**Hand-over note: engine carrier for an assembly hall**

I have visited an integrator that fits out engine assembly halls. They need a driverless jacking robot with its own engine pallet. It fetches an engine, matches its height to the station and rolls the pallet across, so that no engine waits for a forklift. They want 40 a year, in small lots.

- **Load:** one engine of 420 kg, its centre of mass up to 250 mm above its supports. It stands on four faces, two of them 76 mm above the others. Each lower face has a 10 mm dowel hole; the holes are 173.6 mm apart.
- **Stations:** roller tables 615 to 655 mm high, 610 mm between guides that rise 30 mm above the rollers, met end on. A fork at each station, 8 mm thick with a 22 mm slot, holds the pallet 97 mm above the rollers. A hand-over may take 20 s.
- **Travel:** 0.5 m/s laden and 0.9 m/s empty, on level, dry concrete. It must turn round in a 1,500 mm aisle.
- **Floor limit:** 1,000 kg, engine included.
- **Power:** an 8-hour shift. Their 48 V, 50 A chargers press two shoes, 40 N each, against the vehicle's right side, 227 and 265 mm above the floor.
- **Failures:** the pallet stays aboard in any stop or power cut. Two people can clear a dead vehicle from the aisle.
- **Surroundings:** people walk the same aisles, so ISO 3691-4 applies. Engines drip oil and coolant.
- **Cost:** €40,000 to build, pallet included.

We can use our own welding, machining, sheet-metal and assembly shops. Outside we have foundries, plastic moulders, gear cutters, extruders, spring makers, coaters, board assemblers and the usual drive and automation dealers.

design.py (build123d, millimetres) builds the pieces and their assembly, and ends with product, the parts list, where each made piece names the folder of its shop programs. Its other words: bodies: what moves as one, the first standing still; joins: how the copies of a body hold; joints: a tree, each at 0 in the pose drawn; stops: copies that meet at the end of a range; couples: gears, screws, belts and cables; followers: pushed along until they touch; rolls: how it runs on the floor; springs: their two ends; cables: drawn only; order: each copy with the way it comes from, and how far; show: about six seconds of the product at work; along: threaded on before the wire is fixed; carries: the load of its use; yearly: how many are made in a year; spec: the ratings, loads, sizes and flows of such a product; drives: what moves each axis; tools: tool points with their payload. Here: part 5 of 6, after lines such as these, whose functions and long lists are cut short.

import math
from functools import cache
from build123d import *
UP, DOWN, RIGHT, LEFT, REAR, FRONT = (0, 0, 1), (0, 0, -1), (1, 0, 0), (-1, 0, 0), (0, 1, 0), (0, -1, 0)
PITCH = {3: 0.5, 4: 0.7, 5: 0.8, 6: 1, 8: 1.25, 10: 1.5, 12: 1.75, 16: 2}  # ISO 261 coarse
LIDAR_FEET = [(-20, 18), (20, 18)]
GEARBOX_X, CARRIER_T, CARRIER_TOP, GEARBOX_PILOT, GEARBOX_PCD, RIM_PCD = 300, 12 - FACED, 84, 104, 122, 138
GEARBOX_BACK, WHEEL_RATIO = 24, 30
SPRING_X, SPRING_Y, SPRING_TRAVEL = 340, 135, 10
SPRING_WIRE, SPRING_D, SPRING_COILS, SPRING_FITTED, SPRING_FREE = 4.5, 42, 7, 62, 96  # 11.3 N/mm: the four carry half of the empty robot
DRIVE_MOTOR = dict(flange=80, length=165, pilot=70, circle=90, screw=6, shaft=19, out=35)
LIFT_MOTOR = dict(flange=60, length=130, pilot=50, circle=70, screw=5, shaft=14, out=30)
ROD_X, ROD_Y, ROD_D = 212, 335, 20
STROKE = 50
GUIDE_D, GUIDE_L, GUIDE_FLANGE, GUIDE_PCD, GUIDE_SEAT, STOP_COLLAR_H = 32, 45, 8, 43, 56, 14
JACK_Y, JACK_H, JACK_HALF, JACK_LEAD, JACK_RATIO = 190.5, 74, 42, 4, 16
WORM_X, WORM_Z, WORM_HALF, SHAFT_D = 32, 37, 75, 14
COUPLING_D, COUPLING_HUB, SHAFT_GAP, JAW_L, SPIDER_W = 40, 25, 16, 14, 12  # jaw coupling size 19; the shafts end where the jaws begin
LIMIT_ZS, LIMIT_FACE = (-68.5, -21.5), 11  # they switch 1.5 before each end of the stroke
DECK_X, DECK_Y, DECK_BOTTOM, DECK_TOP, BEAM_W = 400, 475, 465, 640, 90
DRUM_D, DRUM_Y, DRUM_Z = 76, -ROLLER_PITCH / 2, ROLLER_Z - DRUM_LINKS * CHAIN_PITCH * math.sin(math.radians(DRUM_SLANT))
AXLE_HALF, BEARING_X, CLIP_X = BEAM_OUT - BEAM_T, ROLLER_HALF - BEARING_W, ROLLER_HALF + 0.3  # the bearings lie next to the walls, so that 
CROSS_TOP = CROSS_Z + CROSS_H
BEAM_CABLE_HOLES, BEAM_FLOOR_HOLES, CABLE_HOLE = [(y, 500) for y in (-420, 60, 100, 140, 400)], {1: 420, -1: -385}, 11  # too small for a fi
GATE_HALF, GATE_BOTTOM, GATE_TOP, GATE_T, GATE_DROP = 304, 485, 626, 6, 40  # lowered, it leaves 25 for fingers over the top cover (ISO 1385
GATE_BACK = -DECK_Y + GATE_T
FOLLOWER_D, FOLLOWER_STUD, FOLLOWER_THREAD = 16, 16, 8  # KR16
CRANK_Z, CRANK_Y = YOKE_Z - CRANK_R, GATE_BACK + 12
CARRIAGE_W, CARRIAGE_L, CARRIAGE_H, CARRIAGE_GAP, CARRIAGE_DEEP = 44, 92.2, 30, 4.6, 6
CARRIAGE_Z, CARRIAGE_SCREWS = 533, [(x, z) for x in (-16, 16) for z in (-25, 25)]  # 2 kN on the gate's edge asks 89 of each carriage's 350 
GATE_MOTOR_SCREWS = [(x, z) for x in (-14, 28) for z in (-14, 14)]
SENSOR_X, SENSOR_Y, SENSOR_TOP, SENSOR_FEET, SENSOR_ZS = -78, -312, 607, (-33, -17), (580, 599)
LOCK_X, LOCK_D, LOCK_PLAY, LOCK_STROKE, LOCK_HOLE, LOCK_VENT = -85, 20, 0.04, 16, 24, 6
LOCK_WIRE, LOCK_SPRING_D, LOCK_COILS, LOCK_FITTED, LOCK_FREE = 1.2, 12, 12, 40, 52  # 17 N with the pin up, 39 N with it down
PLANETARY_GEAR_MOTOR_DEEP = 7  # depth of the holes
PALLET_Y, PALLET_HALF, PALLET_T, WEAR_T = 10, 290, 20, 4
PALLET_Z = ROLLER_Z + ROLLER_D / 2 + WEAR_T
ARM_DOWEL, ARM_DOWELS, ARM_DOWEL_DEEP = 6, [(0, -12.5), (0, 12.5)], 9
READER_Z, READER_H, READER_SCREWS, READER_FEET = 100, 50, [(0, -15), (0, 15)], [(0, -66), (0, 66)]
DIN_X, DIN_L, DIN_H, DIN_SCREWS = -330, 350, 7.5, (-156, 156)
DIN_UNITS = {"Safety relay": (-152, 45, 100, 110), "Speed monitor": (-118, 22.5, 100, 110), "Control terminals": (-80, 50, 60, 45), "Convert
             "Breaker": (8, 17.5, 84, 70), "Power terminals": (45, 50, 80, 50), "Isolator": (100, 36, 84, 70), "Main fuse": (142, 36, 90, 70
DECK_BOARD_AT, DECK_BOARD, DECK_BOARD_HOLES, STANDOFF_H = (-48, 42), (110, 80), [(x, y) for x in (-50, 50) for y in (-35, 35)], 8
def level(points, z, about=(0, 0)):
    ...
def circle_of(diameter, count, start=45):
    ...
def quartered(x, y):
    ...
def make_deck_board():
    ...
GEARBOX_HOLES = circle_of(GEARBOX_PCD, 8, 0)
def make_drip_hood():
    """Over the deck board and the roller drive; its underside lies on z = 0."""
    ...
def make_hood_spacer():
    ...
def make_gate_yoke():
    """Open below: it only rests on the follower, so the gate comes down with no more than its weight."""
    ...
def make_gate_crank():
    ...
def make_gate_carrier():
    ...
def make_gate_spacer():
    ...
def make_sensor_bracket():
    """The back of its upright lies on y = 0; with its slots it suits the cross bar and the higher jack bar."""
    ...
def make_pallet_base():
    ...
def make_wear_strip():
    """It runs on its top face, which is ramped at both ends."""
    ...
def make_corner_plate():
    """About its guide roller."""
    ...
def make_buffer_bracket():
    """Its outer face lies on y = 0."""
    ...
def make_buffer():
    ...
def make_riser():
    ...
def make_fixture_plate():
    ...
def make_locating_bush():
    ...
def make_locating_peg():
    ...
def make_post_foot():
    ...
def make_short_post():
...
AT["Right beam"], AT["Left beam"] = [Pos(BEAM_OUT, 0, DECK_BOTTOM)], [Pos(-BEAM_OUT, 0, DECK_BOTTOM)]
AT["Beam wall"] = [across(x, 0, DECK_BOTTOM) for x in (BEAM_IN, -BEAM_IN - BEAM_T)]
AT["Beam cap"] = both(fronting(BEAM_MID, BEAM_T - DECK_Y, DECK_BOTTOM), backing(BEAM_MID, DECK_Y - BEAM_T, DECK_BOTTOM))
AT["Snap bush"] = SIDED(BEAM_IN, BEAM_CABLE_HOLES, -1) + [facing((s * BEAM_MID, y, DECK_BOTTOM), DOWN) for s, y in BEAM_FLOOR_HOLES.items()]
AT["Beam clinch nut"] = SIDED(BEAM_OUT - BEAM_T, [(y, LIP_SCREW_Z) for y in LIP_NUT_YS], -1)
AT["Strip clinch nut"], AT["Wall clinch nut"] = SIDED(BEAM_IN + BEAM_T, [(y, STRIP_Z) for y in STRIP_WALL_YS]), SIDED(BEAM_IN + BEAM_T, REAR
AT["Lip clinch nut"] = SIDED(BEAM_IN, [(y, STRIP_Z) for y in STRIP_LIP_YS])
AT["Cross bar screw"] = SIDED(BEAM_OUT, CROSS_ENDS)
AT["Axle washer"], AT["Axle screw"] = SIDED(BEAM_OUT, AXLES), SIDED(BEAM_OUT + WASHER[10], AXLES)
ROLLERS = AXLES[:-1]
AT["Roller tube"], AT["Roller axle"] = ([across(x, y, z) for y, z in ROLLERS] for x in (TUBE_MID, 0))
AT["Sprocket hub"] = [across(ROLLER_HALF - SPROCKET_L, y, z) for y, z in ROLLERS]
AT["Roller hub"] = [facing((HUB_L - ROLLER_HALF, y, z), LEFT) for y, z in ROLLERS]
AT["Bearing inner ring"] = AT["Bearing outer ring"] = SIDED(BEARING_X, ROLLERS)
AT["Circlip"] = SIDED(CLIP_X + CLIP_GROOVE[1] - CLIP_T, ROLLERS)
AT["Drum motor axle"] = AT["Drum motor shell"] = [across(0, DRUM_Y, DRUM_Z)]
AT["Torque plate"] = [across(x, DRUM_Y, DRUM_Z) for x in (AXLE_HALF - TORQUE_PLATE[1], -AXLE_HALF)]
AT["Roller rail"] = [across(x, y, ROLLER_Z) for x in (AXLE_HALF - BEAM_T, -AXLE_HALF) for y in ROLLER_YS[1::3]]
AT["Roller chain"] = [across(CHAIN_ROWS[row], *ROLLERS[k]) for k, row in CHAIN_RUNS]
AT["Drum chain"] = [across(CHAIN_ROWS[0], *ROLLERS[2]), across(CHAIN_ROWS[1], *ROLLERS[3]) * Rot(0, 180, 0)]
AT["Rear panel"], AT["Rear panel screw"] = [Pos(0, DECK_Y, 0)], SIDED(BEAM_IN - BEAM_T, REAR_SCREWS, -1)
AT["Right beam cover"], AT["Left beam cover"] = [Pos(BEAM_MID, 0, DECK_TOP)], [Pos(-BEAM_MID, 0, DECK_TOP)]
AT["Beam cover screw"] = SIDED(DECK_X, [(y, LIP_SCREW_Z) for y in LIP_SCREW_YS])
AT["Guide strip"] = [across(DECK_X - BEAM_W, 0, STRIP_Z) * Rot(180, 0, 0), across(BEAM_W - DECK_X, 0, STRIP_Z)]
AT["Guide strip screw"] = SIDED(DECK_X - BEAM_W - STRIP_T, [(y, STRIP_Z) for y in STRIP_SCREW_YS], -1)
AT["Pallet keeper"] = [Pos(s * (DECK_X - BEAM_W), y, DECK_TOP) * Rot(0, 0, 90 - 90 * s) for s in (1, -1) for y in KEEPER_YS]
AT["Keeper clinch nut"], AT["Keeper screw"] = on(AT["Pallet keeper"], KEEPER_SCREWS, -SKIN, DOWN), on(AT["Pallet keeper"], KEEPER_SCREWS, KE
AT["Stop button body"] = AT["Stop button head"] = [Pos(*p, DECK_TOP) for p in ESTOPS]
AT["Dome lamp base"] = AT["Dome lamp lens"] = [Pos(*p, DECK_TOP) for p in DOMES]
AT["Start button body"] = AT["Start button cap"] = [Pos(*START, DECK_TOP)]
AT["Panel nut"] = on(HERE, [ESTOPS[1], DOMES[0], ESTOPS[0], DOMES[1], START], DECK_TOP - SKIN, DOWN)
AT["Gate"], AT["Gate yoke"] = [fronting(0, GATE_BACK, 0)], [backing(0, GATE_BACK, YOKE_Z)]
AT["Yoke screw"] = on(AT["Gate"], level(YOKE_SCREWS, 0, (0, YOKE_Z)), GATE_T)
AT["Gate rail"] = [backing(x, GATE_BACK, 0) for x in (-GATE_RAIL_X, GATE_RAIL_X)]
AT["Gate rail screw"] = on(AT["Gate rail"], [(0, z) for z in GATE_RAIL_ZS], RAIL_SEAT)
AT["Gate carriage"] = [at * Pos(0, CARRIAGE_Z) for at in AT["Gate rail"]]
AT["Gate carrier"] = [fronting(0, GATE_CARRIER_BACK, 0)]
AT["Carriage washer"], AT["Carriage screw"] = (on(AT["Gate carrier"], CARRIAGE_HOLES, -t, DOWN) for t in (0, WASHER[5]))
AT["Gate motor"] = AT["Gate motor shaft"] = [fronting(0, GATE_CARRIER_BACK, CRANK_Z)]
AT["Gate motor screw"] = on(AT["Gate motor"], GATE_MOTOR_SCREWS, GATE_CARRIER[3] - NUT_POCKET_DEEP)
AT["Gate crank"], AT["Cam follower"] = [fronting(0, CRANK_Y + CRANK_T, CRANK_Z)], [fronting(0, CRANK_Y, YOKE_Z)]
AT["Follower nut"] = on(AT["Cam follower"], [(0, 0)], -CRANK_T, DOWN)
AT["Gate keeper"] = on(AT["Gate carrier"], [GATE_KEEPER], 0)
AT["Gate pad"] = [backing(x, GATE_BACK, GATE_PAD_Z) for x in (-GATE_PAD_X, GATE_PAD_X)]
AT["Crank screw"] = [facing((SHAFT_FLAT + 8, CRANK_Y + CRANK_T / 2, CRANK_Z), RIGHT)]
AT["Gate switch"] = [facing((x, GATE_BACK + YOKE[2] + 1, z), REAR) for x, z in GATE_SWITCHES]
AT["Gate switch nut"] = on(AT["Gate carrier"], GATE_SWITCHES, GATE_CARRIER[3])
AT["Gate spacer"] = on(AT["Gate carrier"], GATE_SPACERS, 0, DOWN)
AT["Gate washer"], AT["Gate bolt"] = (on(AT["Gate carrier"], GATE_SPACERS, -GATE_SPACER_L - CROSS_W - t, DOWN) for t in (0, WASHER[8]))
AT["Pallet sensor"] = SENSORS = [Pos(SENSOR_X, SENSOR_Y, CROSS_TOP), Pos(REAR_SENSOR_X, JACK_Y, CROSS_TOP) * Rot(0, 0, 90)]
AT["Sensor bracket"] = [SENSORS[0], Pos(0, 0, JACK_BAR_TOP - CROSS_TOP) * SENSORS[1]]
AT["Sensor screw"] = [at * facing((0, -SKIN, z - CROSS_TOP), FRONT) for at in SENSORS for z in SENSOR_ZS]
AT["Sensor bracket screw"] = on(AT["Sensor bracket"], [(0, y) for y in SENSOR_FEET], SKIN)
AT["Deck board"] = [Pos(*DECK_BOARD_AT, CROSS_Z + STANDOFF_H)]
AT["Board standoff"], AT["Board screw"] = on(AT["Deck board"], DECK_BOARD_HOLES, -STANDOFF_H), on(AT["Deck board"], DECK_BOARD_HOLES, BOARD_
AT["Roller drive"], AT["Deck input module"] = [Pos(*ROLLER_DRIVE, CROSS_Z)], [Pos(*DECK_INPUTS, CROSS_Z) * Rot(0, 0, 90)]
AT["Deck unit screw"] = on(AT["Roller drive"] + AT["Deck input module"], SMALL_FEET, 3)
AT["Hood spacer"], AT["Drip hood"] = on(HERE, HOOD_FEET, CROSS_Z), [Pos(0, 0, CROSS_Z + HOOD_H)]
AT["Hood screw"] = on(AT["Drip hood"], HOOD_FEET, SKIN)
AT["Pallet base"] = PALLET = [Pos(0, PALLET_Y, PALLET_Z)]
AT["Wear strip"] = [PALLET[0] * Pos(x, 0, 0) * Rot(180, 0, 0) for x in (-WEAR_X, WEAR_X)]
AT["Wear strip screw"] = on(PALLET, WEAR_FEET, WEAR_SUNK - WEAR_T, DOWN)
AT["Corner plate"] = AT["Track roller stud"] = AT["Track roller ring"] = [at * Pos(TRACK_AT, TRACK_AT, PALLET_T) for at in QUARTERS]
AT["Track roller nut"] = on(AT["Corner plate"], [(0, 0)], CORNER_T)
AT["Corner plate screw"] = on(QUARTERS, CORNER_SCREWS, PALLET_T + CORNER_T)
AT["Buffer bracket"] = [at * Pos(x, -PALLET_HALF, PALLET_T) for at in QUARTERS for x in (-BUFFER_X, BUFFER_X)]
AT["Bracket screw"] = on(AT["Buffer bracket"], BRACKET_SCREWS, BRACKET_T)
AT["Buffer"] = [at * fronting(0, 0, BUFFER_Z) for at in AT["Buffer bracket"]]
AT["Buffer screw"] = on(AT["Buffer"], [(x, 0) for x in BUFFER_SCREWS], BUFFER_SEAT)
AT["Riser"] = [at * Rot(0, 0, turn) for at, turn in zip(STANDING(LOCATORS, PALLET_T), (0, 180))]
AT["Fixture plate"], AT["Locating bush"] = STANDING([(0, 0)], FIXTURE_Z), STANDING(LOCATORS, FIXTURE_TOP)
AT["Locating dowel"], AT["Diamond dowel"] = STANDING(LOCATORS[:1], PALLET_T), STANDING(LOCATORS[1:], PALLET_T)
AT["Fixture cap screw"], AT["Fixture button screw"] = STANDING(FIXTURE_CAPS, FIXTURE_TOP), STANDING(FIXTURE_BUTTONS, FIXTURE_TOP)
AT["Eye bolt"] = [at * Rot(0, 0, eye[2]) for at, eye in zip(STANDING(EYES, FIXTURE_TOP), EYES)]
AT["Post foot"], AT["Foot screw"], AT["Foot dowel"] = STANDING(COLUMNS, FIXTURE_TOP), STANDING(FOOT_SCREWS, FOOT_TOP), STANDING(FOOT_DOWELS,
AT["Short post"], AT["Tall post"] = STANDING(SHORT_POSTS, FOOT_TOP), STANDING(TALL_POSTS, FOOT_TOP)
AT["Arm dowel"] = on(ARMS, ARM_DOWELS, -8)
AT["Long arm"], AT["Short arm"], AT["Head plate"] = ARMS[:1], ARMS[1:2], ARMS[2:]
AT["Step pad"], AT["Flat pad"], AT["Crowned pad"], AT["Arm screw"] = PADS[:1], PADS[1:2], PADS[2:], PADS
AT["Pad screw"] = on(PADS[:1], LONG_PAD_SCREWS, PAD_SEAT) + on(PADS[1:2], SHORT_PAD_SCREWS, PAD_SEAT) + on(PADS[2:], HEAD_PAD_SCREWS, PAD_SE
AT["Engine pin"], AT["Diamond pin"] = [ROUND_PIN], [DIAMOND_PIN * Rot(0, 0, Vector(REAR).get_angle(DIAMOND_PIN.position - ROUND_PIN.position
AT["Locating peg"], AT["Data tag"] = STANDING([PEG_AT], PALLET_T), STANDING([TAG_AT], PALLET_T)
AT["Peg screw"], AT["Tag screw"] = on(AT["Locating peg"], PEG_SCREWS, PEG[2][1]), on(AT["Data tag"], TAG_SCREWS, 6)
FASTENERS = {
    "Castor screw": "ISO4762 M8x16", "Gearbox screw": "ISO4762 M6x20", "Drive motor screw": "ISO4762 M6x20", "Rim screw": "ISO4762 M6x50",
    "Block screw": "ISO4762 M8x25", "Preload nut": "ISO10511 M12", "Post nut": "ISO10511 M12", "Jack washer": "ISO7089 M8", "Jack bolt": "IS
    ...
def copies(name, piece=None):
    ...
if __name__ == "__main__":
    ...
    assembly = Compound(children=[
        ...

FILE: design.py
        *copies("Gate yoke", make_gate_yoke()),  # Gate yoke
        *copies("Yoke screw"),  # Yoke screw
        *copies("Gate rail", make_gate_rail()),  # Gate rail
        *copies("Gate rail screw"),  # Gate rail screw
        *copies("Gate carriage", make_gate_carriage()),  # Gate carriage
        *copies("Gate carrier", make_gate_carrier()),  # Gate carrier
        *copies("Carriage screw"),  # Carriage screw
        *copies("Carriage washer"),  # Carriage washer
        *copies("Gate motor", make_gate_motor()),  # Gate motor
        *copies("Gate motor shaft", make_gate_motor_shaft()),  # Gate motor shaft
        *copies("Gate motor screw"),  # Gate motor screw
        *copies("Gate crank", make_gate_crank()),  # Gate crank
        *copies("Cam follower", make_cam_follower()),  # Cam follower
        *copies("Follower nut"),  # Follower nut
        *copies("Gate keeper"),  # Gate keeper
        *copies("Gate pad", make_gate_pad()),  # Gate pad
        *copies("Crank screw"),  # Crank screw
        *copies("Gate switch", make_proximity_switch()),  # Gate switch
        *copies("Gate switch nut"),  # Gate switch nut
        *copies("Gate spacer", make_gate_spacer()),  # Gate spacer
        *copies("Gate washer"),  # Gate washer
        *copies("Gate bolt"),  # Gate bolt
        *copies("Sensor bracket", make_sensor_bracket()),  # Sensor bracket
        *copies("Pallet sensor", make_pallet_sensor()),  # Pallet sensor
        *copies("Sensor screw"),  # Sensor screw
        *copies("Sensor bracket screw"),  # Sensor bracket screw
        *copies("Deck board", make_deck_board()),  # Deck board
        *copies("Board standoff", make_hexagon_standoff_male_standoff()),  # Board standoff
        *copies("Board screw"),  # Board screw
        *copies("Roller drive", make_module(70, 20, [(0, -25), (0, 0), (0, 25), (-22, 12)])),  # Roller drive
        *copies("Deck input module", make_module(70, 18, [(x, y) for x in (-15, 15) for y in range(-30, 31, 15)])),  # Deck input module
        *copies("Deck unit screw"),  # Deck unit screw
        *copies("Hood spacer", make_hood_spacer()),  # Hood spacer
        *copies("Drip hood", make_drip_hood()),  # Drip hood
        *copies("Hood screw"),  # Hood screw
        *copies("Pallet base", make_pallet_base()),  # Pallet base
        *copies("Wear strip", make_wear_strip()),  # Wear strip
        *copies("Wear strip screw"),  # Wear strip screw
        *copies("Corner plate", make_corner_plate()),  # Corner plate
        *copies("Track roller stud", make_track_stud()),  # Track roller stud
        *copies("Track roller ring", make_track_ring()),  # Track roller ring
        *copies("Track roller nut"),  # Track roller nut
        *copies("Corner plate screw"),  # Corner plate screw
        *copies("Buffer bracket", make_buffer_bracket()),  # Buffer bracket
        *copies("Bracket screw"),  # Bracket screw
        *copies("Buffer", make_buffer()),  # Buffer
        *copies("Buffer screw"),  # Buffer screw
        *copies("Riser", make_riser()),  # Riser
        *copies("Fixture plate", make_fixture_plate()),  # Fixture plate
        *copies("Locating bush", make_locating_bush()),  # Locating bush
        *copies("Locating dowel", locating_pin(False)),  # Locating dowel
        *copies("Diamond dowel", locating_pin(True)),  # Diamond dowel
        *copies("Fixture cap screw"),  # Fixture cap screw
        *copies("Fixture button screw"),  # Fixture button screw
        *copies("Eye bolt", make_eye_bolt()),  # Eye bolt
        *copies("Post foot", make_post_foot()),  # Post foot
        *copies("Foot screw"),  # Foot screw
        *copies("Foot dowel"),  # Foot dowel
        *copies("Short post", make_short_post()),  # Short post
        *copies("Tall post", make_tall_post()),  # Tall post
        *copies("Arm dowel"),  # Arm dowel
        *copies("Long arm", make_long_arm()),  # Long arm
        *copies("Short arm", make_short_arm()),  # Short arm
        *copies("Head plate", make_head_plate()),  # Head plate
        *copies("Step pad", make_step_pad()),  # Step pad
        *copies("Flat pad", make_flat_pad()),  # Flat pad
        *copies("Crowned pad", make_crowned_pad()),  # Crowned pad
        *copies("Arm screw"),  # Arm screw
        *copies("Pad screw"),  # Pad screw
        *copies("Engine pin", make_engine_pin()),  # Engine pin
        *copies("Diamond pin", make_diamond_pin()),  # Diamond pin
        *copies("Locating peg", make_locating_peg()),  # Locating peg
        *copies("Data tag", make_data_tag()),  # Data tag
        *copies("Peg screw"),  # Peg screw
        *copies("Tag screw"),  # Tag screw
    ])

# ---------------------------------------------------------------- the product
def every(*names):
    return [f"{name}-{k + 1}" for name in names for k in range(len(AT[name]))]


def share(k, parts, *names):
    """The k-th of so many equal shares of each piece's copies."""
    return [copy for name in names for copy in every(name)[k * len(AT[name]) // parts:(k + 1) * len(AT[name]) // parts]]


def made(material, finish, *names, **more):
    return {name: {"folder": name.lower().replace(" ", "_"), "material": material, "finish": finish, **more} for name in names}


def unit(bought, finish, grams, material="steel", **more):
    return {"bought": bought, "finish": finish, "material": material, "grams": grams, **more}


def threads(d, points, way, depth, male=False, pitch=None):
    return [{"male": male, "d": d, "pitch": pitch or PITCH[d], "from": list(p), "to": list(Vector(p) + Vector(way) * depth)} for p in points]


ORANGE, FRAME_BLACK, S235, ORIGIN = "#f0500c paint", "black paint", "mild steel S235", [(0, 0, 0)]
DRIVE_SERVO = "servo motor 48 V 750 W 3000 rpm 2.39 N m, 80 flange, with 24 V spring brake 1.3 N m, 17-bit encoder and a second, safety-rated sine-cosine encoder"
LIFT_SERVO = "servo motor 48 V 400 W 3000 rpm 1.27 N m, 60 flange, with 24 V spring brake and 17-bit encoder"
HUB_GEARBOX = "planetary hub gearbox 30:1, two stages, 130 N m, with sealed wheel bearings"
TYRE = "drive wheel 200 x 60, polyurethane on a steel rim, 600 kg"
CASTOR = "twin-wheel swivel castor 75 x 30 polyurethane, 105 high, 400 kg"
JACK = "worm gearbox screw jack 10 kN, lead screw Tr20x4 with a cross-drilled plain end 15, 16:1, self-locking"
COUPLING = "jaw coupling size 19, 40 x 66, aluminium hubs bored 14 with keyway 5, 10 N m"
DRUM = "drum motor 76 x 600, 48 V 200 W, 64 rpm, with brake, Hall sensors and double sprocket 08B 14 teeth"
BEARING = "sealed ball bearing 6904-2RS, 20 x 37 x 9, 6.4 kN, 3.7 kN static"
GATE_MOTOR = "worm gear motor 24 V 30 rpm 4 N m, self-locking, 8 mm D shaft"
GATE_GUIDE = "profile rail and carriage 20, long, 134 long, 21.2 kN"
LIDAR = "2D safety lidar 270 degrees, 24 V 4 W, 60 x 60, Ethernet, protective fields to 3 m chosen by paired inputs, two safe outputs"
LOCK_MOTOR = "planetary gear motor 36 mm, 24 V, 60 rpm, 3 N m"
KEY_SWITCH = "key switch 22 mm, short body, two positions, 24 V 3 A"
ISOLATOR_HANDLE = "door handle for an isolator's 6 mm shaft, 22 mm hole, lockable"
BUMPER = "safety edge 28 x 24 on aluminium rail, closed loop with four corners"
STOP_BUTTON = "emergency stop switch 22 mm, drum head 40 on a yellow ring 60, short body, latching, 2 NC 3 A"
DOME_LAMP = "dome signal lamp 55 mm, LED, 24 V 1 W, green"
START_BUTTON = "push button 22 mm, momentary, raised, 1 NO, lit 24 V, green"
TRACK_ROLLER = "stud track roller 44 x 14, sealed, M10"
PROXIMITY = unit("inductive proximity switch M8 x 1, 24 V, PNP, 2 mm", "nickel", 10, threads=threads(8, ORIGIN, UP, 30, True, 1))
BARREL = threads(22, ORIGIN, DOWN, 14, True, 1.5)
SLIDE_BUSH = unit("wrapped composite bush 20 x 23 x 20", "bronze", 15)
PANEL_NUT = unit("panel ring nut M22 x 1.5", "grey plastic", 4, "PA6", threads=threads(22, ORIGIN, UP, 6, pitch=1.5))

pieces = {
    **made(S235, FRAME_BLACK, "Base plate", "Sill", "Castor pad", "Rod guard", "Frame post", "Top rail", "Cross tube", "Guide plate", "Spine web", "Jack seat",
           "Tray angle right", "Tray angle left", "Deck base"),
    **made("steel DC01", ORANGE, "Side panel", "Door frame", "Upper corner", "Lower corner", "Corner cap", "Groove wall", "End panel", "Top cover", "Battery door",
           "Electrical door", "Lidar plate", "Right beam cover", "Left beam cover"),
    **made(S235, ORANGE, "Right beam", "Left beam", "Beam wall", "Wall bracket", "Beam cap", "Rear panel"),
    **made("structural steel S355", ORANGE, "Gate"),
    **made(S235, "zinc steel", "Battery tray", "Electrical tray", "Battery strap", "Reader bracket", "Wheel carrier", "Gate carrier", "Gate spacer"),
    **made(S235, "blackened steel", "Sensor bracket"),
    **made("structural steel S355", "blackened steel", "Roller tube"),
    **made("steel C45", "blackened steel", "Spring cap", "Lift shaft", "Roller hub", "Sprocket hub", "Gate yoke", "Gate crank"),
    **made("steel C45", "ground steel", "Spring post"),
    **made("hardened shaft steel", "chrome", "Guide rod"),
    **made("hardened shaft steel", "ground steel", "Roller axle"),
    **made("aluminium 6061-T6", "aluminium", "Slide block", "Front cross bar", "Rear cross bar", "Jack bar", "Stop block"),
    **made("spring steel", "blackened steel", "Suspension spring"),
    **made("foam", "black rubber", "Strap pad"),
    **made("rubber NBR", "black rubber", "Stop ring"),
    **made("acetal (POM)", "#12965a plastic", "Charging block", "Charging shim"),
    **made("acetal (POM)", "#1c4fa8 plastic", "Guide strip"),
    **made("acetal (POM)", "#ecebe0 plastic", "Step pad", "Flat pad", "Crowned pad"),
    **made("acetal (POM)", "black plastic", "Wear strip"),
    **made("PA6", "#b39a55 plastic", "Buffer"),
    **made("copper", "copper", "Charging bar"),
    **made("acrylic", "#ffd9a0 plastic", "Light lens"),
    **made("FR4", "white plastic", "Light board"),
    **made("FR4", "green plastic", "Deck board"),
    **made(S235, "grey steel", "Pallet base", "Corner plate", "Buffer bracket", "Riser", "Fixture plate", "Long arm", "Short arm", "Head plate"),
    **made("steel C45", "bright steel", "Post foot", "Short post", "Tall post", "Locating bush", "Locating peg"),
    **made(S235, FRAME_BLACK, "Mirrored guide plate", "Loom tube", "End sill", "Post seat", "Lifting boss"),
    **made(S235, ORANGE, "Torque plate", "Roller rail"),
    **made(S235, "zinc steel", "Lock motor plate", "Hood spacer", "Pallet keeper"),
    **made("steel C45", "blackened steel", "Lock housing", "Lock crank", "Jack head", "Engine pin", "Diamond pin"),
    **made("case-hardening steel 16MnCr5", "ground steel", "Lock pin"),
    **made("spring steel", "blackened steel", "Lock spring"),
    **made("aluminium 5052-H32", "aluminium", "Drip hood"),
    **made("acetal (POM)", "black plastic", "Terminal guard"),
    **made("rubber NBR", "black rubber", "Jack wiper"),
    **{name: {"bought": standard, "finish": "zinc steel"} for name, standard in FASTENERS.items()},
    "Castor plate": unit(CASTOR, "zinc steel", 650),
    "Castor fork": unit(CASTOR, "zinc steel", 450),
    "Castor wheels": unit(CASTOR, "#c8451c plastic", 700, "polyurethane"),
    "Drive motor": unit(DRIVE_SERVO, "black paint", 2500, "aluminium"),
    "Drive motor rotor": unit(DRIVE_SERVO, "steel", 900),
    "Safety encoder": unit(DRIVE_SERVO, "black paint", 200, "aluminium"),
    "Gearbox housing": unit(HUB_GEARBOX, "black paint", 3600, threads=threads(6, level(GEARBOX_HOLES, 0), UP, 12)
                            + threads(6, level(circle_of(DRIVE_MOTOR["circle"], 4), -GEARBOX_BACK), UP, 14)),
    "Gearbox input": unit(HUB_GEARBOX, "steel", 220),
    "Gearbox output": unit(HUB_GEARBOX, "black paint", 2900, threads=threads(6, level(circle_of(RIM_PCD, 8), 15), UP, 10)),
    "Wheel rim": unit(TYRE, "black paint", 3600),
    "Wheel tread": unit(TYRE, "#e8701a plastic", 680, "polyurethane"),
    "Lower slide bush": SLIDE_BUSH, "Upper slide bush": SLIDE_BUSH,
    "Jack housing": unit(JACK, "blue paint", 1500, "aluminium", threads=threads(8, [(0, -10.5, z) for z in LIMIT_ZS], FRONT, 5.5, pitch=1)),
    "Jack wheel": unit(JACK, "bronze", 260, "bronze"),
    "Jack worm": unit(JACK, "steel", 250),
    "Jack screw": unit(JACK, "steel", 490),
    "Jack pin": unit("slotted spring pin ISO 8752 5 x 28, heavy duty, 17.54 kN", "oiled spring steel", 2.6, "spring steel"),
    "Jack lantern": unit(JACK, "blue paint", 295, "aluminium", threads=threads(5, level(circle_of(LIFT_MOTOR["circle"], 4), 0), UP, 13)),
    "Lift motor": unit(LIFT_SERVO, "black paint", 1300, "aluminium"),
    "Lift motor rotor": unit(LIFT_SERVO, "steel", 450),
    "Coupling": unit(COUPLING, "aluminium", 85, "aluminium", threads=threads(5, [(SHAFT_D / 2, COUPLING_SCREW_Y, 0)], RIGHT, (COUPLING_D - SHAFT_D) / 2)),
    "Coupling spider": unit(COUPLING, "#e8701a plastic", 10, "polyurethane"),
    "Lift key": unit("parallel key DIN6885 A 5 x 5 x 16, steel C45", "steel", 3, "steel C45"),
    "Lift limit switch": PROXIMITY, "Gate switch": PROXIMITY, "Lock switch": PROXIMITY,
    "Guide bush": unit("self-aligning linear ball bush 20 x 32 x 45, flanged, with wipers, 1400 N", "ground steel", 180),
    "Lower guide bush": unit("self-aligning linear ball bush 20 x 32 x 45, with wipers, 1400 N", "ground steel", 100),
    "Guide circlip": unit("bore circlip DIN 472 32 x 1.2, groove 33.7 x 1.3", "blackened spring steel", 2.3, "spring steel"),
    "Stop collar": unit("set collar DIN 705 A 20", "zinc steel", 52, threads=threads(6, [(ROD_D / 2, 0, STOP_COLLAR_H / 2)], RIGHT, 6)),
    "Controller": unit("navigation controller 24 V 12 W, 10 inputs, 10 outputs, CAN, Ethernet switch, gyroscope", "#2a62b8 paint", 750, "aluminium"),
    "Radio": unit("Wi-Fi client 24 V 5 W, two antenna sockets", "grey paint", 300, "aluminium"),
    "Speaker": unit("voice alarm speaker 24 V 5 W", "black plastic", 200, "ABS"),
    "Main fuse": unit("fuse 80 A 58 V DC in a touch-proof holder, DIN rail clip", "black plastic", 150, "PA6"),
    "Precharge module": unit("precharge module 48 V, 22 ohm 25 W with timed relay, coil 24 V", "black plastic", 110, "PA6"),
    "Brake chopper": unit("brake chopper 58 V with resistor 3 ohm 100 W", "aluminium", 420, "aluminium"),
    "Contactor": unit("DC contactor 100 A 48 V, coil 24 V 6 W, with mirror contact", "black plastic", 380, "PA6"),
    "Code reader": unit("floor code reader camera 24 V 4 W, Ethernet", "#d8b020 paint", 180, "aluminium", threads=threads(4, level(READER_SCREWS, READER_H), DOWN, 8)),
    "Battery": unit("lithium iron phosphate battery 48 V 50 Ah, 100 A, with fuse, protection, thermistor, remote switch, CAN and folding handles", "black paint", 26000),
    "Wheel drive": unit("servo drive 48 V, 25 A, 60 A peak, CAN, with safe torque off and brake output", "black paint", 480, "aluminium"),
    "Lift drive": unit("servo drive 48 V, 15 A, 35 A peak, CAN, with safe torque off and brake output", "black paint", 450, "aluminium"),
    "DIN rail": unit("DIN rail EN 60715 35 x 7.5, 350 long", "zinc steel", 113),
    "Safety relay": unit("configurable safety relay 24 V, 20 inputs, 4 two-channel outputs 4 A with delay, manual and automatic reset, DIN rail clip", "yellow plastic", 300, "PA6"),
    "Speed monitor": unit("safe speed and direction monitor 24 V for two sine-cosine encoders, PL d, 4 paired outputs, DIN rail clip", "yellow plastic", 150, "PA6"),
    "Control terminals": unit("terminal block set 24 V 10 A, 30 ways, 8 of them fused, DIN rail clip", "grey plastic", 180, "PA6"),
    "Converter": unit("DC-DC converter 48 V to 24 V 240 W, DIN rail clip", "aluminium", 760, "aluminium"),
    "Breaker": unit("miniature circuit breaker 10 A 60 V DC, one pole, DIN rail clip", "white plastic", 120, "PA6"),
    "Power terminals": unit("distribution block 48 V 125 A, two poles, fused ways, DIN rail clip", "grey plastic", 260, "PA6"),
    "Isolator": unit("DC isolator switch 100 A 60 V, with side shaft, DIN rail clip", "white plastic", 240, "PA6"),
    "Lidar base": unit(LIDAR, "#2a8fd0 paint", 170, "aluminium", threads=threads(4, level(LIDAR_FEET, 0), UP, 8)),
    "Lidar hood": unit(LIDAR, "black plastic", 70, "PC"),
    "Light stud": unit("weld stud M4 x 16, ISO 13918 PT, steel 4.8, copper plated", "copper", 2, threads=threads(4, [(0, 0, 1.5)], UP, 14.5, True)),
    "Bumper side rail": unit(BUMPER, "aluminium", 420, "aluminium"),
    "Bumper end rail": unit(BUMPER, "aluminium", 370, "aluminium"),
    "Bumper edge": unit(BUMPER, "black rubber", 1600, "rubber EPDM"),
    "Grommet": unit("rubber grommet for a 40 mm hole, 40 x 32, 2 mm panel", "black rubber", 7, "rubber", flexible=True),
    "Cover plug": unit("hole plug 6 mm, domed head 8.5, panel 0.8 to 2.5", "black plastic", 0.2, "PA6", flexible=True),
    "Rivet nut": unit("blind rivet nut M5, reduced head, sheet 0.5-3, steel", "zinc steel", 1.6, threads=threads(5, [(0, 0, -6.4)], DOWN, 5.5)),  # drawn before it is set
    "Loom gland": unit("cable gland M25 x 1.5, nylon, with a split insert for two cables", "grey plastic", 19, "PA6", threads=threads(25, ORIGIN, DOWN, 9, True, 1.5)),
    "Tube bush": unit("nylon end bush for 28 x 2 tube", "black plastic", 3, "PA6"),
    "Guard standoff": unit("hexagon standoff M4 x 20, female-female, 7 across flats, brass", "brass", 5.6, "brass", threads=threads(4, ORIGIN, UP, 10) + threads(4, [(0, 0, 20)], DOWN, 10)),
    "Snap bush": unit("open nylon snap bush for cables, 11 mm hole, 3 mm panel", "black plastic", 0.4, "PA6", flexible=True),
    "Cable lug": unit("bare ring terminal 16 mm2, M6", "tin", 4.9, "copper, tinned"),
    "Stop buffer": unit("rubber buffer 20 x 15, stud M6", "black rubber", 14, "rubber", threads=threads(6, ORIGIN, DOWN, 15, True)),
    "Bearing inner ring": unit(BEARING, "ground steel", 15), "Bearing outer ring": unit(BEARING, "ground steel", 22),
    "Circlip": unit("shaft circlip DIN 471 20 x 1.2, groove 19 x 1.3", "blackened spring steel", 1.3, "spring steel"),
    "Drum motor axle": unit(DRUM, "steel", 3800, threads=threads(10, [(0, 0, AXLE_HALF)], DOWN, 24) + threads(10, [(0, 0, -AXLE_HALF)], UP, 24)),
    "Drum motor shell": unit(DRUM, "zinc steel", 4200),
    "Roller chain": unit("roller chain 08B-1, simplex, 34 pitches", "grey steel", 300),
    "Drum chain": unit("roller chain 08B-1, simplex, 28 pitches", "grey steel", 250),
    "Stop button body": unit(STOP_BUTTON, "#f0c040 plastic", 42, "PA6", threads=BARREL),
    "Stop button head": unit(STOP_BUTTON, "red plastic", 14, "PA6"),
    "Dome lamp base": unit(DOME_LAMP, "chrome", 45, "aluminium", threads=BARREL),
    "Dome lamp lens": unit(DOME_LAMP, "#20f0d0 plastic", 15, "PC"),
    "Start button body": unit(START_BUTTON, "black plastic", 30, "PA6", threads=BARREL),
    "Start button cap": unit(START_BUTTON, "#20e8a0 plastic", 5, "PC"),
    "Panel nut": PANEL_NUT, "Control nut": PANEL_NUT,
    "Antenna": unit("Wi-Fi puck antenna 2.4 and 5 GHz, 22 mm hole", "black plastic", 45, "ABS", threads=BARREL),
    "Service socket": unit("Ethernet panel socket 22 mm, with cap", "black plastic", 25, "PA6", threads=BARREL),
    "Charger socket": unit("panel socket 22 mm for a hand charger, 48 V 20 A, fused, with cap", "black plastic", 45, "PA6", threads=BARREL),
    "Key switch body": unit(KEY_SWITCH, "black plastic", 35, "PA6", threads=BARREL),
    "Key switch barrel": unit(KEY_SWITCH, "chrome", 12, "brass"),
    "Isolator handle base": unit(ISOLATOR_HANDLE, "#f0c040 plastic", 35, "PA6", threads=BARREL),
    "Isolator handle": unit(ISOLATOR_HANDLE, "red plastic", 18, "PA6"),
    "Lock gearbox": unit(LOCK_MOTOR, "steel", 181.7, "steel and zinc", threads=threads(3, level(LOCK_MOTOR_SCREWS, 0), DOWN, PLANETARY_GEAR_MOTOR_DEEP)),
    "Lock motor": unit(LOCK_MOTOR, "grey zinc steel", 215, "zinc steel"),
    "Lock motor shaft": unit(LOCK_MOTOR, "steel", 11, "steel C45"),
    "Lock bush": unit("wrapped composite bush 28 x 32 x 20", "bronze", 28),
    "Lock dowel": unit("hardened dowel pin 6 m6 x 20, steel, ISO 8734", "ground steel", 4.4, "hardened steel, 60 HRC"),
    "Gate pad": unit("rubber buffer block 60 x 20 x 25, self-adhesive", "black rubber", 35, "rubber"),
    "Gate rail": unit(GATE_GUIDE, "ground steel", 296),

    "Gate carriage": unit(GATE_GUIDE, "ground steel", 390, threads=threads(5, level(CARRIAGE_SCREWS, CARRIAGE_H), DOWN, CARRIAGE_DEEP)),
    "Gate motor": unit(GATE_MOTOR, "zinc steel", 330, threads=threads(4, level(GATE_MOTOR_SCREWS, 0), DOWN, 8)),
    "Gate motor shaft": unit(GATE_MOTOR, "steel", 40),
    "Cam follower": unit("cam follower KR16, 16 x 11, stud M6 x 16", "ground steel", 19, threads=threads(6, [(0, 0, -FOLLOWER_STUD)], UP, FOLLOWER_THREAD, True)),
    "Pallet sensor": unit("photoelectric sensor 24 V, PNP, diffuse, 100 mm", "black plastic", 20, "ABS", threads=threads(3, [(0, 0, z - CROSS_TOP) for z in SENSOR_ZS], REAR, 9)),
    "Board standoff": unit("male-female hexagon standoff M3 x 8 + 6, 5.5 across flats, brass", "brass", 2, "brass",
                           threads=threads(3, [(0, 0, -0.75)], DOWN, 5.25, True) + threads(3, [(0, 0, STANDOFF_H)], DOWN, 6)),
    "Roller drive": unit("brushless motor drive 48 V, 8 A, 16 A peak, CAN, IP65, with safe torque off and brake output", "black paint", 220, "aluminium"),
    "Deck input module": unit("remote input and output module 24 V, 8 inputs, 8 outputs 2 A on a supply of their own, CAN, IP67", "grey plastic", 160, "ABS"),
    "Track roller stud": unit(TRACK_ROLLER, "zinc steel", 70, threads=threads(10, ORIGIN, UP, 26, True)),
    "Track roller ring": unit(TRACK_ROLLER, "blackened steel", 120),
    "Eye bolt": unit("lifting eye bolt DIN 580 M10", "zinc steel", 110, threads=threads(10, ORIGIN, DOWN, 17, True)),
    "Locating dowel": unit("hardened locating pin, round tapered head 16 x 32, shank 12 r6 x 16", "ground steel", 62),
    "Diamond dowel": unit("hardened locating pin, diamond tapered head 16 x 32, shank 12 r6 x 16", "ground steel", 50),
    "Data tag": unit("RFID data tag 100 x 25 x 12", "grey plastic", 40, "PA6"),
}

SIDES = ("right", "left")
PALLET_PIECES = ("Pallet base", "Wear strip", "Wear strip screw", "Corner plate", "Track roller stud", "Track roller nut", "Corner plate screw", "Buffer bracket",
                 "Bracket screw", "Buffer", "Buffer screw", "Riser", "Fixture plate", "Locating bush", "Locating dowel", "Diamond dowel", "Fixture cap screw", "Fixture button screw",
                 "Eye bolt", "Post foot", "Foot screw", "Short post", "Tall post", "Long arm", "Short arm", "Head plate", "Step pad", "Flat pad", "Crowned pad",
                 "Arm dowel", "Arm screw", "Pad screw", "Engine pin", "Diamond pin", "Foot dowel", "Locating peg", "Data tag", "Peg screw", "Tag screw")
DECK_PIECES = ("Deck base", "Guide rod", "Stop collar", "Collar screw", "Jack screw", "Front cross bar", "Rear cross bar", "Deck dowel", "Deck base screw", "Deck bolt",
               "Deck washer", "Jack bar", "Jack bar screw", "Wall bracket", "Loom gland", "Beam clinch nut", "Strip clinch nut", "Wall clinch nut", "Gate washer",
               "Stop block", "Stop block screw", "Stop buffer", "Right beam", "Left beam", "Beam wall", "Beam cap", "Cross bar screw", "Axle washer",
               "Snap bush", "Axle screw", "Roller axle", "Bearing inner ring", "Circlip", "Drum motor axle", "Roller chain", "Drum chain", "Rear panel", "Rear panel screw",
               "Right beam cover", "Left beam cover", "Beam cover screw", "Guide strip", "Guide strip screw", "Stop button body", "Stop button head", "Dome lamp base",
               "Dome lamp lens", "Start button body", "Start button cap", "Panel nut", "Gate carriage", "Gate carrier", "Carriage screw", "Gate motor",
               "Gate motor screw", "Gate switch", "Gate switch nut", "Gate spacer", "Gate bolt", "Sensor bracket", "Pallet sensor", "Sensor screw", "Sensor bracket screw", "Deck board",
               "Board standoff", "Board screw", "Roller drive", "Deck input module", "Deck unit screw", "Hood spacer", "Drip hood", "Hood screw", "Loom tube", "Tube bush",
               "Torque plate", "Gate keeper", "Lock housing", "Lock screw", "Lock spring", "Lock bush", "Lock gearbox", "Lock motor", "Lock motor plate", "Lock motor screw", "Lock plate screw",
               "Lock switch", "Lock switch nut", "Jack head", "Jack pin", "Jack head washer", "Jack head screw", "Roller rail", "Lip clinch nut", "Carriage washer",
               "Pallet keeper", "Keeper clinch nut", "Keeper screw")
ROLLER_COUNT = len(ROLLERS)
ENDS = lambda name, k: [f"{name}-{k + 1}", f"{name}-{k + 1 + ROLLER_COUNT}"]  # a roller's right and left copy

bodies = {"chassis": ["Base plate-1"], "deck": every(*DECK_PIECES), "pallet": every(*PALLET_PIECES), "drum": ["Drum motor shell-1"],
          "gate": every("Gate", "Gate yoke", "Yoke screw", "Gate rail", "Gate rail screw", "Gate pad"),
          "gate crank": every("Gate motor shaft", "Gate crank", "Cam follower", "Follower nut", "Crank screw"),
          "lock": ["Lock pin-1"], "lock crank": every("Lock motor shaft", "Lock crank", "Lock dowel", "Lock crank screw"),
          "lift rotor": every("Lift motor rotor", "Jack worm", "Lift shaft", "Lift key", "Coupling", "Coupling spider", "Coupling screw")}
joints, couples, stops, springs, joins = [], [], [], [], []


def joint(name, kind, parent, at, axis, moves=None, **more):
    joints.append({"name": name, "type": kind, "on": parent, "moves": moves or name, "at": list(at), "axis": list(axis), **more})


def join(how, ones, others):
    joins.extend([a, b, how] for a, b in zip(ones, others * len(ones) if len(others) == 1 else others))


for k, side in enumerate(SIDES):
    hub, slide = HUBS[k].position, f"{side} suspension"
    bodies[slide] = share(k, 2, "Wheel carrier", "Gearbox housing", "Drive motor", "Gearbox screw", "Drive motor screw", "Block screw", "Slide block",
                          "Lower slide bush", "Upper slide bush", "Safety encoder", "Towing screw", "Towing nut")
    bodies[f"{side} wheel"] = share(k, 2, "Gearbox output", "Wheel rim", "Wheel tread", "Rim screw")
    bodies[f"{side} rotor"] = share(k, 2, "Drive motor rotor", "Gearbox input")
    joint(slide, "slide", "chassis", hub, UP, range=[-SPRING_TRAVEL, SPRING_TRAVEL])
    joint(f"{side} wheel", "hinge", slide, hub, RIGHT)
    joint(f"{side} rotor", "hinge", slide, hub, RIGHT)
    couples.append({"follows": f"{side} rotor", "drive": f"{side} wheel", "ratio": WHEEL_RATIO, "between": share(k, 2, "Gearbox input", "Gearbox output"), "unit": True})
    stops += [{"joint": slide, "at": at, "between": [share(k, 2, "Slide block")[0], share(k, 2, stop)[0]]} for at, stop in ((-SPRING_TRAVEL, "Stop ring"), (SPRING_TRAVEL, "Spring cap"))]
for k, at in enumerate(AT["Suspension spring"]):
    springs.append({"copy": f"Suspension spring-{k + 1}", "from": [f"{SIDES[k // 2]} suspension", list(at.position)], "to": ["chassis", list(at.position + Vector(0, 0, SPRING_FITTED))]})
for k, at in enumerate(CASTORS):
    swivel, wheel = f"castor swivel {k + 1}", f"castor wheel {k + 1}"
    bodies[swivel], bodies[wheel] = [f"Castor fork-{k + 1}"], [f"Castor wheels-{k + 1}"]
    joint(swivel, "hinge", "chassis", at.position, UP)
    joint(wheel, "hinge", swivel, AT["Castor wheels"][k].position, RIGHT)

joint("lift", "slide", "chassis", (0, 0, DECK_BOTTOM), UP, "deck", range=[0, STROKE])
joint("lift rotor", "hinge", "chassis", WORM_AXIS, REAR)
for k, end in enumerate(("front", "rear")):
    bodies[f"{end} jack wheel"] = [f"Jack wheel-{k + 1}"]
    joint(f"{end} jack wheel", "hinge", "chassis", JACKS[k].position, UP)
    couples.append({"follows": f"{end} jack wheel", "drive": "lift", "ratio": -360 / JACK_LEAD, "between": share(k, 2, "Jack wheel", "Jack screw"), "unit": True})
couples.append({"follows": "lift rotor", "drive": "rear jack wheel", "ratio": JACK_RATIO, "between": ["Jack worm-2", "Jack wheel-2"], "unit": True})  # the front worm turns its wheel alike
stops += [{"joint": "lift", "at": 0, "between": ["Guide rod-1", "Castor pad-1"]}, {"joint": "lift", "at": STROKE, "between": ["Stop collar-1", "Guide bush-1"]}]

joint("gate crank", "hinge", "deck", (0, CRANK_Y, CRANK_Z), REAR)
joint("gate", "slide", "deck", (0, GATE_BACK, CARRIAGE_Z), UP, range=[-GATE_DROP, 0])
joint("drum", "hinge", "deck", (0, DRUM_Y, DRUM_Z), RIGHT)
for k, (y, z) in enumerate(ROLLERS):
    bodies[f"roller {k + 1}"] = share(k, ROLLER_COUNT, "Roller tube", "Roller hub", "Sprocket hub") + ENDS("Bearing outer ring", k)
    joint(f"roller {k + 1}", "hinge", "deck", (0, y, z), RIGHT)
    join("press", share(k, ROLLER_COUNT, "Sprocket hub", "Roller hub"), [f"Roller tube-{k + 1}"])
    join("press", ENDS("Bearing outer ring", k), share(k, ROLLER_COUNT, "Sprocket hub", "Roller hub"))
    join("snap", ENDS("Circlip", k), [f"Roller axle-{k + 1}"])
for k, chain in ((3, 1), (4, 2)):
    couples.append({"follows": f"roller {k}", "drive": "drum", "between": [f"Sprocket hub-{k}", "Drum motor shell-1"], "belt": f"Drum chain-{chain}"})
for k, driver, chain in ((2, 3, 2), (1, 2, 1), (5, 4, 3), (6, 5, 4)):
    couples.append({"follows": f"roller {k}", "drive": f"roller {driver}", "between": [f"Sprocket hub-{k}", f"Sprocket hub-{driver}"], "belt": f"Roller chain-{chain}"})
joint("lock", "slide", "deck", LOCK.position, UP, range=[-LOCK_STROKE, 0])
joint("lock crank", "hinge", "deck", AT["Lock crank"][0].position, RIGHT)
springs.append({"copy": "Lock spring-1", "from": ["deck", list(AT["Lock spring"][0].position)], "to": ["lock", list(AT["Lock spring"][0].position + Vector(0, 0, LOCK_FITTED))]})
PALLET_RUN = PALLET_Y + PALLET_HALF + DECK_Y
joint("pallet", "slide", "deck", (0, PALLET_Y, PALLET_Z), FRONT, range=[0, PALLET_RUN], after={"gate crank": 180, "lock crank": 180}, comes_out=True, lifts_off=True)
couples.append({"follows": "pallet", "drive": "roller 3", "between": ["Wear strip-1", "Roller tube-3"], "friction": True})  # every roller under it drives it
stops.append({"joint": "pallet", "at": 0, "between": ["Pallet base-1", "Stop buffer-1"]})
for k, at in enumerate(AT["Track roller ring"]):
    bodies[f"track roller {k + 1}"] = [f"Track roller ring-{k + 1}"]
    joint(f"track roller {k + 1}", "hinge", "pallet", at.position, UP)

# MIG fillets on the frame and the beams, TIG on the skin's corners and the preheated posts, spot welds on the door frames, capacitor discharge on the studs
copy_list = lambda name, *numbers: [f"{name}-{k}" for k in numbers]
join("weld", every("Sill", "End sill", "Spine web", "Post seat"), ["Base plate-1"])
join("weld", every("Post seat"), copy_list("Sill", 2, 1, 1, 2))
join("weld", every("Castor pad") * 2, every("Sill") * 2 + every("End sill") * 2)
join("weld", every("Lifting boss") * 2, every("Castor pad") + every("End sill") * 2)
join("weld", every("Rod guard"), every("Castor pad"))
join("weld", every("Frame post"), copy_list("Castor pad", 1, 1, 4, 4, 2, 2, 3, 3))
join("weld", every("Frame post"), copy_list("Top rail", 1, 1, 1, 1, 2, 2, 2, 2))
join("weld", every("Cross tube") * 2, copy_list("Top rail", 1, 1, 2, 2))
join("weld", every("Guide plate", "Mirrored guide plate") * 2, copy_list("Top rail", 1, 2, 2, 1) + copy_list("Cross tube", 1, 2, 1, 2))
join("weld", every("Jack seat") * 2, copy_list("Spine web", 1, 1, 2, 2))
join("weld", every("Tray angle right", "Tray angle left") * 2, copy_list("Spine web", 1, 2, 1, 2) + copy_list("Frame post", 1, 5, 3, 7))
join("weld", every("Upper corner", "Lower corner"), copy_list("Side panel", 1, 1, 2, 2) * 2)
join("weld", every("Corner cap"), every("Upper corner", "Lower corner"))
join("weld", every("Groove wall") * 2, every("Corner cap"))
join("weld", every("Door frame"), every("Side panel"))
join("weld", every("Light stud"), copy_list("End panel", 1, 1, 1, 1, 2, 2, 2, 2))
join("weld", every("Beam wall", "Beam cap"), ["Right beam-1", "Left beam-1"] + ["Right beam-1"] * 2 + ["Left beam-1"] * 2)
join("weld", every("Torque plate"), every("Right beam", "Left beam"))
join("weld", every("Loom tube"), ["Deck base-1"])
join("weld", every("Short post", "Tall post"), every("Post foot"))
join("press", every("Tray clinch nut"), ["Electrical tray-1"])
for k in range(2):
    join("weld", share(k, 2, "Wall bracket", "Roller rail"), every("Right beam", "Left beam")[k:k + 1])
    join("crimp", share(k, 2, "Rivet nut"), [f"Top rail-{k + 1}"])
    join("press", share(k, 2, "Beam clinch nut"), every("Right beam", "Left beam")[k:k + 1])
    join("press", share(k, 2, "Strip clinch nut", "Wall clinch nut"), [f"Beam wall-{k + 1}"])
    join("press", share(k, 2, "Lip clinch nut", "Keeper clinch nut"), every("Right beam cover", "Left beam cover")[k:k + 1])
    join("press", share(k, 2, "Door clinch nut"), [f"Door frame-{k + 1}"])
    join("press", share(k, 2, "Side clinch nut"), [f"Side panel-{k + 1}"])
    join("press", share(k, 2, "End clinch nut", "Cover clinch nut", "Lidar clinch nut"), [f"End panel-{k + 1}"])
join("press", every("Lower slide bush", "Upper slide bush"), every("Slide block") * 2)
join("press", every("Deck dowel"), every("Front cross bar", "Rear cross bar"))
join("press", every("Tube bush", "Gate keeper", "Jack pin", "Lock bush", "Lock dowel"), every("Loom tube", "Gate carrier", "Jack head", "Lock housing", "Lock crank"))
join("snap", every("Guide circlip", "Cover plug"), every("Rod guard", "Top cover"))
join("press", every("Locating dowel", "Diamond dowel"), ["Pallet base-1"])
join("press", every("Locating bush", "Foot dowel"), ["Fixture plate-1"])
join("press", every("Arm dowel"), [post for post in every("Short post", "Tall post") for _ in ARM_DOWELS])
join("press", every("Engine pin", "Diamond pin"), every("Long arm", "Short arm"))
join("glue", every("Stop ring", "Strap pad"), every("Spring post", "Battery strap"))
join("glue", every("Gate pad"), ["Gate-1"])
join("glue", every("Jack wiper"), ["Top cover-1"])
join("clamp", every(*DIN_UNITS), ["DIN rail-1"])
join("snap", every("Grommet", "Snap bush"), ["Top cover-1"] + [wall for wall in every("Beam wall") for _ in BEAM_CABLE_HOLES] + every("Right beam", "Left beam"))


def put(names, way=UP, travel=60, **more):
    return {"put": names, "from": list(way), "travel": travel, **more}

def drive_in(names):
    """Fasteners, each along its own axis; those that come the same way go in one step."""
    ways = {}
    for copy in names:
        name, number = copy.rsplit("-", 1)
        ways.setdefault((name, tuple(round(v, 3) + 0.0 for v in Plane(AT[name][int(number) - 1]).z_dir)), []).append(copy)
    reach = lambda name: int((FASTENERS.get(name, "") + "x30").split("x")[1]) + 8
    return [put(group, way, reach(name)) for (name, way), group in ways.items()]


def group(name, steps, way=UP, travel=400, **more):
    return [{"group": name, "steps": steps}, put(["@" + name], way, travel, **more)]


def along(name, steps, *path):
    return [{"group": name, "steps": steps}, {"put": ["@" + name], "path": [list(move) for move in path]}]


def sprung_drive(k):
    """The blocks' screws get their torque once the posts stand in their seats."""
    mine, out, inward = lambda *names: share(k, 2, *names), (1 - 2 * k, 0, 0), (2 * k - 1, 0, 0)
    return along(f"{SIDES[k]} carrier", [
        put(mine("Wheel carrier")), put(mine("Slide block"), out), *drive_in(mine("Block screw")), put(mine("Lower slide bush"), DOWN), put(mine("Upper slide bush")),
        *[step for post, ring in zip(mine("Spring post"), mine("Stop ring")) for step in group(post.lower(), [put([post]), put([ring], UP, 160)], DOWN, 160)],
        put(mine("Suspension spring"), UP, 100), put(mine("Spring cap"), UP, 90), *drive_in(mine("Preload nut"))],
        (0, 0, 45), (160 * out[0], 0, 0)) + drive_in(mine("Post washer", "Post nut", "Towing nut", "Towing screw")) + group(f"{SIDES[k]} wheel unit", [
            put(mine("Gearbox housing", "Gearbox input", "Gearbox output")), put(mine("Drive motor", "Drive motor rotor", "Safety encoder"), inward), *drive_in(mine("Drive motor screw")),
            put(mine("Wheel rim", "Wheel tread"), out, 80), *drive_in(mine("Rim screw"))], DOWN, 180) + drive_in(mine("Gearbox screw"))


def side_panel(k):
    mine, out, inward = lambda *names: share(k, 2, *names), (1 - 2 * k, 0, 0), (2 * k - 1, 0, 0)
    caps = every("Corner cap")
    return group(f"{SIDES[k]} side", [
        put(mine("Side panel")), put(mine("Door frame"), inward), *drive_in(mine("Door clinch nut")), put(mine("Upper corner"), out), put(mine("Lower corner"), out),
        put(caps[2 * k:2 * k + 2], inward), put(caps[4 + 2 * k:6 + 2 * k], inward), put(mine("Groove wall"), out), *drive_in(mine("Side clinch nut"))], out, 120)


def end_panel(k):
    mine, out, inward = lambda *names: share(k, 2, *names), (0, 2 * k - 1, 0), (0, 1 - 2 * k, 0)
    return group(f"end {k + 1}", [
        put(mine("End panel")), put(mine("Light stud"), inward, 25), *drive_in(mine("End clinch nut", "Cover clinch nut", "Lidar clinch nut")),
        put(mine("Light lens"), inward), put(mine("Light board"), inward), *drive_in(mine("Light nut")),
        *group(f"lidar {k + 1}", [put(mine("Lidar plate")), put(mine("Lidar base", "Lidar hood")), *drive_in(mine("Lidar screw"))], out, 90),
        *drive_in(mine("Lidar plate screw"))], out, 120)


def beam(k):
    mine = lambda *names: share(k, 2, *names)
    bushes, count = every("Snap bush"), len(BEAM_CABLE_HOLES)
    wall = [put(mine("Beam wall")), *drive_in(mine("Strip clinch nut", "Wall clinch nut"))]
    return [put([("Right beam-1", "Left beam-1")[k]]), put(mine("Torque plate", "Roller rail", "Wall bracket"), (2 * k - 1, 0, 0)), *drive_in(mine("Beam clinch nut")),
            *group(f"{SIDES[k]} wall", wall, UP, 180), put(mine("Beam cap"), UP, 180),
            *drive_in(bushes[count * k:count * (k + 1)] + [bushes[2 * count + k]])]


def strap(k):
    mine = lambda name: share(k, 2, name)
    return group(f"strap {k + 1}", [put(mine("Battery strap")), put(mine("Strap pad"), DOWN, 160)], RIGHT, 360) + drive_in(mine("Strap screw"))


def roller(k):
    mine = lambda *names: share(k, ROLLER_COUNT, *names)
    hubs = [step for hub, inner, outer, out in zip(mine("Sprocket hub", "Roller hub"), ENDS("Bearing inner ring", k), ENDS("Bearing outer ring", k), (RIGHT, LEFT))
            for step in (put([hub], out, 40), put([inner, outer], out, 20))]
    return group(f"roller set {k + 1}", [put(mine("Roller tube")), *hubs, put(mine("Roller axle"), RIGHT, 800), *drive_in(ENDS("Circlip", k))], UP, 100)


def fitted_cover(k):
    fittings = (["Stop button body-2", "Stop button head-2"], ["Dome lamp base-1", "Dome lamp lens-1"]) if k == 0 else (
        ["Stop button body-1", "Stop button head-1"], ["Dome lamp base-2", "Dome lamp lens-2"], every("Start button body", "Start button cap"))
    nuts = every("Panel nut")[:2] if k == 0 else every("Panel nut")[2:]
    return group(f"{SIDES[k]} cover", [put([("Right beam cover-1", "Left beam cover-1")[k]]), *drive_in(share(k, 2, "Lip clinch nut", "Keeper clinch nut")),
                                       *[put(f) for f in fittings], put(nuts, DOWN)], UP, 120)


gate = [put(["Gate carrier-1"]), put(every("Gate motor", "Gate motor shaft"), REAR), *drive_in(every("Gate motor screw")), put(every("Gate switch"), REAR, 30),
        put(every("Gate switch nut"), FRONT, 25), *drive_in(every("Gate keeper")),
        *group("crank", [put(["Gate crank-1"]), *drive_in(every("Cam follower", "Follower nut"))], FRONT, 60), *drive_in(every("Crank screw")),
        *group("gate plate", [put(["Gate-1"]), put(["Gate yoke-1"], REAR), *drive_in(every("Yoke screw")), put(every("Gate rail"), REAR), *drive_in(every("Gate rail screw")),
                              put(every("Gate pad"), REAR), put(every("Gate carriage"), DOWN, 110)], FRONT, 60), *drive_in(every("Carriage washer", "Carriage screw"))]

lock = [put(["Lock spring-1"]), *group("lock unit", [
    put(["Lock housing-1"]), put(["Lock bush-1"], LEFT, 40), put(["Lock pin-1"], UP, 80),
    *group("lock drive", [put(["Lock motor plate-1"]), put(every("Lock gearbox", "Lock motor", "Lock motor shaft"), LEFT, 30), *drive_in(every("Lock motor screw")),
                          *group("eccentric", [put(["Lock crank-1"]), put(["Lock dowel-1"], RIGHT, 20)], RIGHT, 30), *drive_in(every("Lock crank screw"))], LEFT, 50),
    *drive_in(every("Lock plate screw", "Lock switch", "Lock switch nut"))], UP, 40), *drive_in(every("Lock screw"))]

deck = [put(["Deck base-1"]), put(["Loom tube-1"], DOWN), put(["Tube bush-1"], DOWN),
        *[step for bar, dowel in zip(every("Front cross bar", "Rear cross bar"), every("Deck dowel")) for step in group(bar.lower(), [put([bar]), put([dowel], DOWN, 30)], UP, 40)],
        *drive_in(every("Deck base screw")), put(every("Stop block")), *drive_in(every("Stop block screw", "Stop buffer", "Board standoff", "Loom gland")),
        put(["Deck board-1"]), put(every("Roller drive", "Deck input module")), *drive_in(every("Board screw", "Deck unit screw")),
        put(every("Hood spacer")), put(["Drip hood-1"], UP, 70), *drive_in(every("Hood screw")),
        put(every("Gate spacer"), FRONT), *group("gate unit", gate, FRONT, 60), *drive_in(every("Gate washer", "Gate bolt")), put(every("Jack bar")), *lock,
        *[step for k, way in enumerate((REAR, LEFT)) for step in group(f"sensor {k + 1}", [
            put(share(k, 2, "Sensor bracket")), put(share(k, 2, "Pallet sensor"), way), *drive_in(share(k, 2, "Sensor screw"))], UP, 60)], *drive_in(every("Sensor bracket screw")),
        *group("left beam", beam(1), LEFT, 120), *group("right beam", beam(0), RIGHT, 120), *drive_in(every("Cross bar screw", "Jack bar screw")),
        put(every("Drum motor axle", "Drum motor shell"), UP, 180), *[step for k in range(ROLLER_COUNT) for step in roller(k)], *drive_in(every("Axle washer", "Axle screw")),
        *[{"put": [chain], "in_place": "opened"} for chain in every("Drum chain", "Roller chain")],
        put(["Rear panel-1"], REAR), *drive_in(every("Rear panel screw")), *fitted_cover(0), *fitted_cover(1), *drive_in(every("Beam cover screw")),
        put(every("Guide strip")), *drive_in(every("Guide strip screw"))]

pallet = [put(["Pallet base-1"]), put(every("Wear strip"), DOWN), *drive_in(every("Wear strip screw", "Locating dowel", "Diamond dowel")),
          put(every("Corner plate")), *drive_in(every("Corner plate screw")),
          *[put(share(k, 4, "Track roller stud", "Track roller ring"), DOWN) for k in range(4)], *drive_in(every("Track roller nut")),
          put(every("Buffer bracket")), *drive_in(every("Bracket screw", "Buffer", "Buffer screw")), put(every("Riser")),
          put(every("Locating peg", "Data tag")), *drive_in(every("Peg screw", "Tag screw")),
          *group("fixture", [put(["Fixture plate-1"]), put(every("Locating bush"))], UP, 100), *drive_in(every("Fixture cap screw", "Fixture button screw", "Eye bolt")),
          *[step for foot, post in zip(every("Post foot"), every("Short post", "Tall post")) for step in group(post.lower(), [put([foot]), put([post])], UP, 60)],
          *drive_in(every("Foot dowel", "Foot screw", "Arm dowel")), put(every("Long arm", "Short arm", "Head plate")), *drive_in(every("Arm screw", "Engine pin", "Diamond pin")),
          put(every("Step pad", "Flat pad", "Crowned pad")), *drive_in(every("Pad screw"))]

jack = lambda k: share(k, 2, "Jack housing", "Jack wheel", "Jack worm", "Jack screw")
coupling = lambda k: share(k, 3, "Coupling", "Coupling spider")
order = [
    *group("frame", [put(["Base plate-1"]), put(every("Post seat")), put(every("Sill", "End sill")), put(every("Castor pad")), put(every("Lifting boss", "Rod guard")),
                     put(every("Spine web"), UP, 80), put(every("Frame post")),
                     put(every("Tray angle right", "Tray angle left"), UP, 220), put(every("Jack seat")), put(every("Top rail")), put(every("Cross tube")),
                     put(every("Guide plate", "Mirrored guide plate")), *drive_in(every("Rivet nut"))]),
    *[{"put": [copy], "path": [[0, 0, GUIDE_L + 10], [0, math.copysign(160, y), 0]]} for copy, (_, y) in zip(every("Lower guide bush", "Guide circlip"), 2 * quartered(ROD_X, ROD_Y))],
    *[put(share(k, 4, "Castor plate", "Castor fork", "Castor wheels"), DOWN, 110) for k in range(4)], *drive_in(every("Castor screw")),
    *sprung_drive(0), *sprung_drive(1),
    *group("reader", [put(["Reader bracket-1"]), put(["Code reader-1"], DOWN, 100), *drive_in(every("Reader screw"))]), *drive_in(every("Reader bracket screw")),
    {"put": every("Controller", "Radio", "Speaker"), "path": [[0, 0, 55], [0, -220, 0]]},
    {"put": every("Brake chopper", "Precharge module", "Contactor"), "path": [[0, 0, 55], [0, 220, 0]]}, *drive_in(every("Unit screw")),
    *group("jacks", [put(["Lift shaft-1"]), put(every("Lift key")), put(coupling(0), FRONT), put(coupling(1), REAR), put(jack(0), FRONT),
                     put(jack(1) + ["Jack lantern-1"], REAR), put(coupling(2), REAR, 90), *drive_in(every("Coupling screw")[:5])], UP, 240),
    *drive_in(every("Jack washer", "Jack bolt")), put(every("Lift limit switch"), FRONT, 30), put(every("Limit switch nut"), FRONT, 35),
    put(every("Lift motor", "Lift motor rotor"), REAR, 200), *drive_in(every("Lift motor screw") + every("Coupling screw")[5:]),
    *[step for k in range(4) for step in group(f"guide {k + 1}", [put(share(k, 4, "Guide rod")), put(share(k, 4, "Stop collar"), DOWN, 200),
                                                                  *drive_in(share(k, 4, "Collar screw")), put(share(k, 4, "Guide bush"), UP, 160)], UP, 320)],
    *drive_in(every("Guide bush screw")),
    *group("electrical tray", [put(["Electrical tray-1"]), *drive_in(every("Tray clinch nut")), put(every("Wheel drive", "Lift drive", "DIN rail")), *drive_in(every("Drive screw", "DIN rail screw")),
                               *[put([name + "-1"], REAR, DIN_L + 30) for name in DIN_UNITS]], LEFT, 340), *drive_in(every("Tray screw")),
    put(["Battery tray-1"], RIGHT, 360), *strap(0),
    *side_panel(0), *side_panel(1), *end_panel(0), *end_panel(1),
    put(every("Bumper edge", "Bumper side rail", "Bumper end rail"), DOWN, 80), *drive_in(every("Skin screw")),
    *group("lid", [put(["Top cover-1"]), put(["Antenna-2"]), put(every("Control nut")[-1:], DOWN)], UP, 60), *drive_in(every("Cover side screw", "Cover end screw")),
    put(every("Grommet", "Cover plug", "Jack wiper")), put(every("Jack head")), *drive_in(every("Jack pin")),
    put(["Battery-1"], RIGHT, 360), *strap(1),
    *group("charging door", [put(["Battery door-1"]), put(["Charging shim-1"], RIGHT), put(["Charging block-1"], RIGHT), *drive_in(every("Charging block screw", "Guard standoff")),
                             put(every("Charging bar"), RIGHT), *drive_in(every("Charging bar screw", "Cable lug", "Terminal screw", "Terminal nut")),
                             put(["Terminal guard-1"], LEFT), *drive_in(every("Guard screw"))], RIGHT, 60),
    *group("control door", [put(["Electrical door-1"]), put(["Antenna-1", *every("Service socket", "Charger socket")], LEFT),
                            *[put(share(k, 2, "Key switch body", "Key switch barrel"), LEFT) for k in range(2)], put(every("Isolator handle base", "Isolator handle"), LEFT),
                            put(every("Control nut")[:-1], RIGHT)], LEFT, 60), *drive_in(every("Door screw")),
    *group("deck unit", deck, UP, 120), *drive_in(every("Deck washer", "Deck bolt", "Jack head washer", "Jack head screw")),
    *group("pallet unit", pallet, UP, 80),
    put(every("Pallet keeper")), *drive_in(every("Keeper screw")),
]
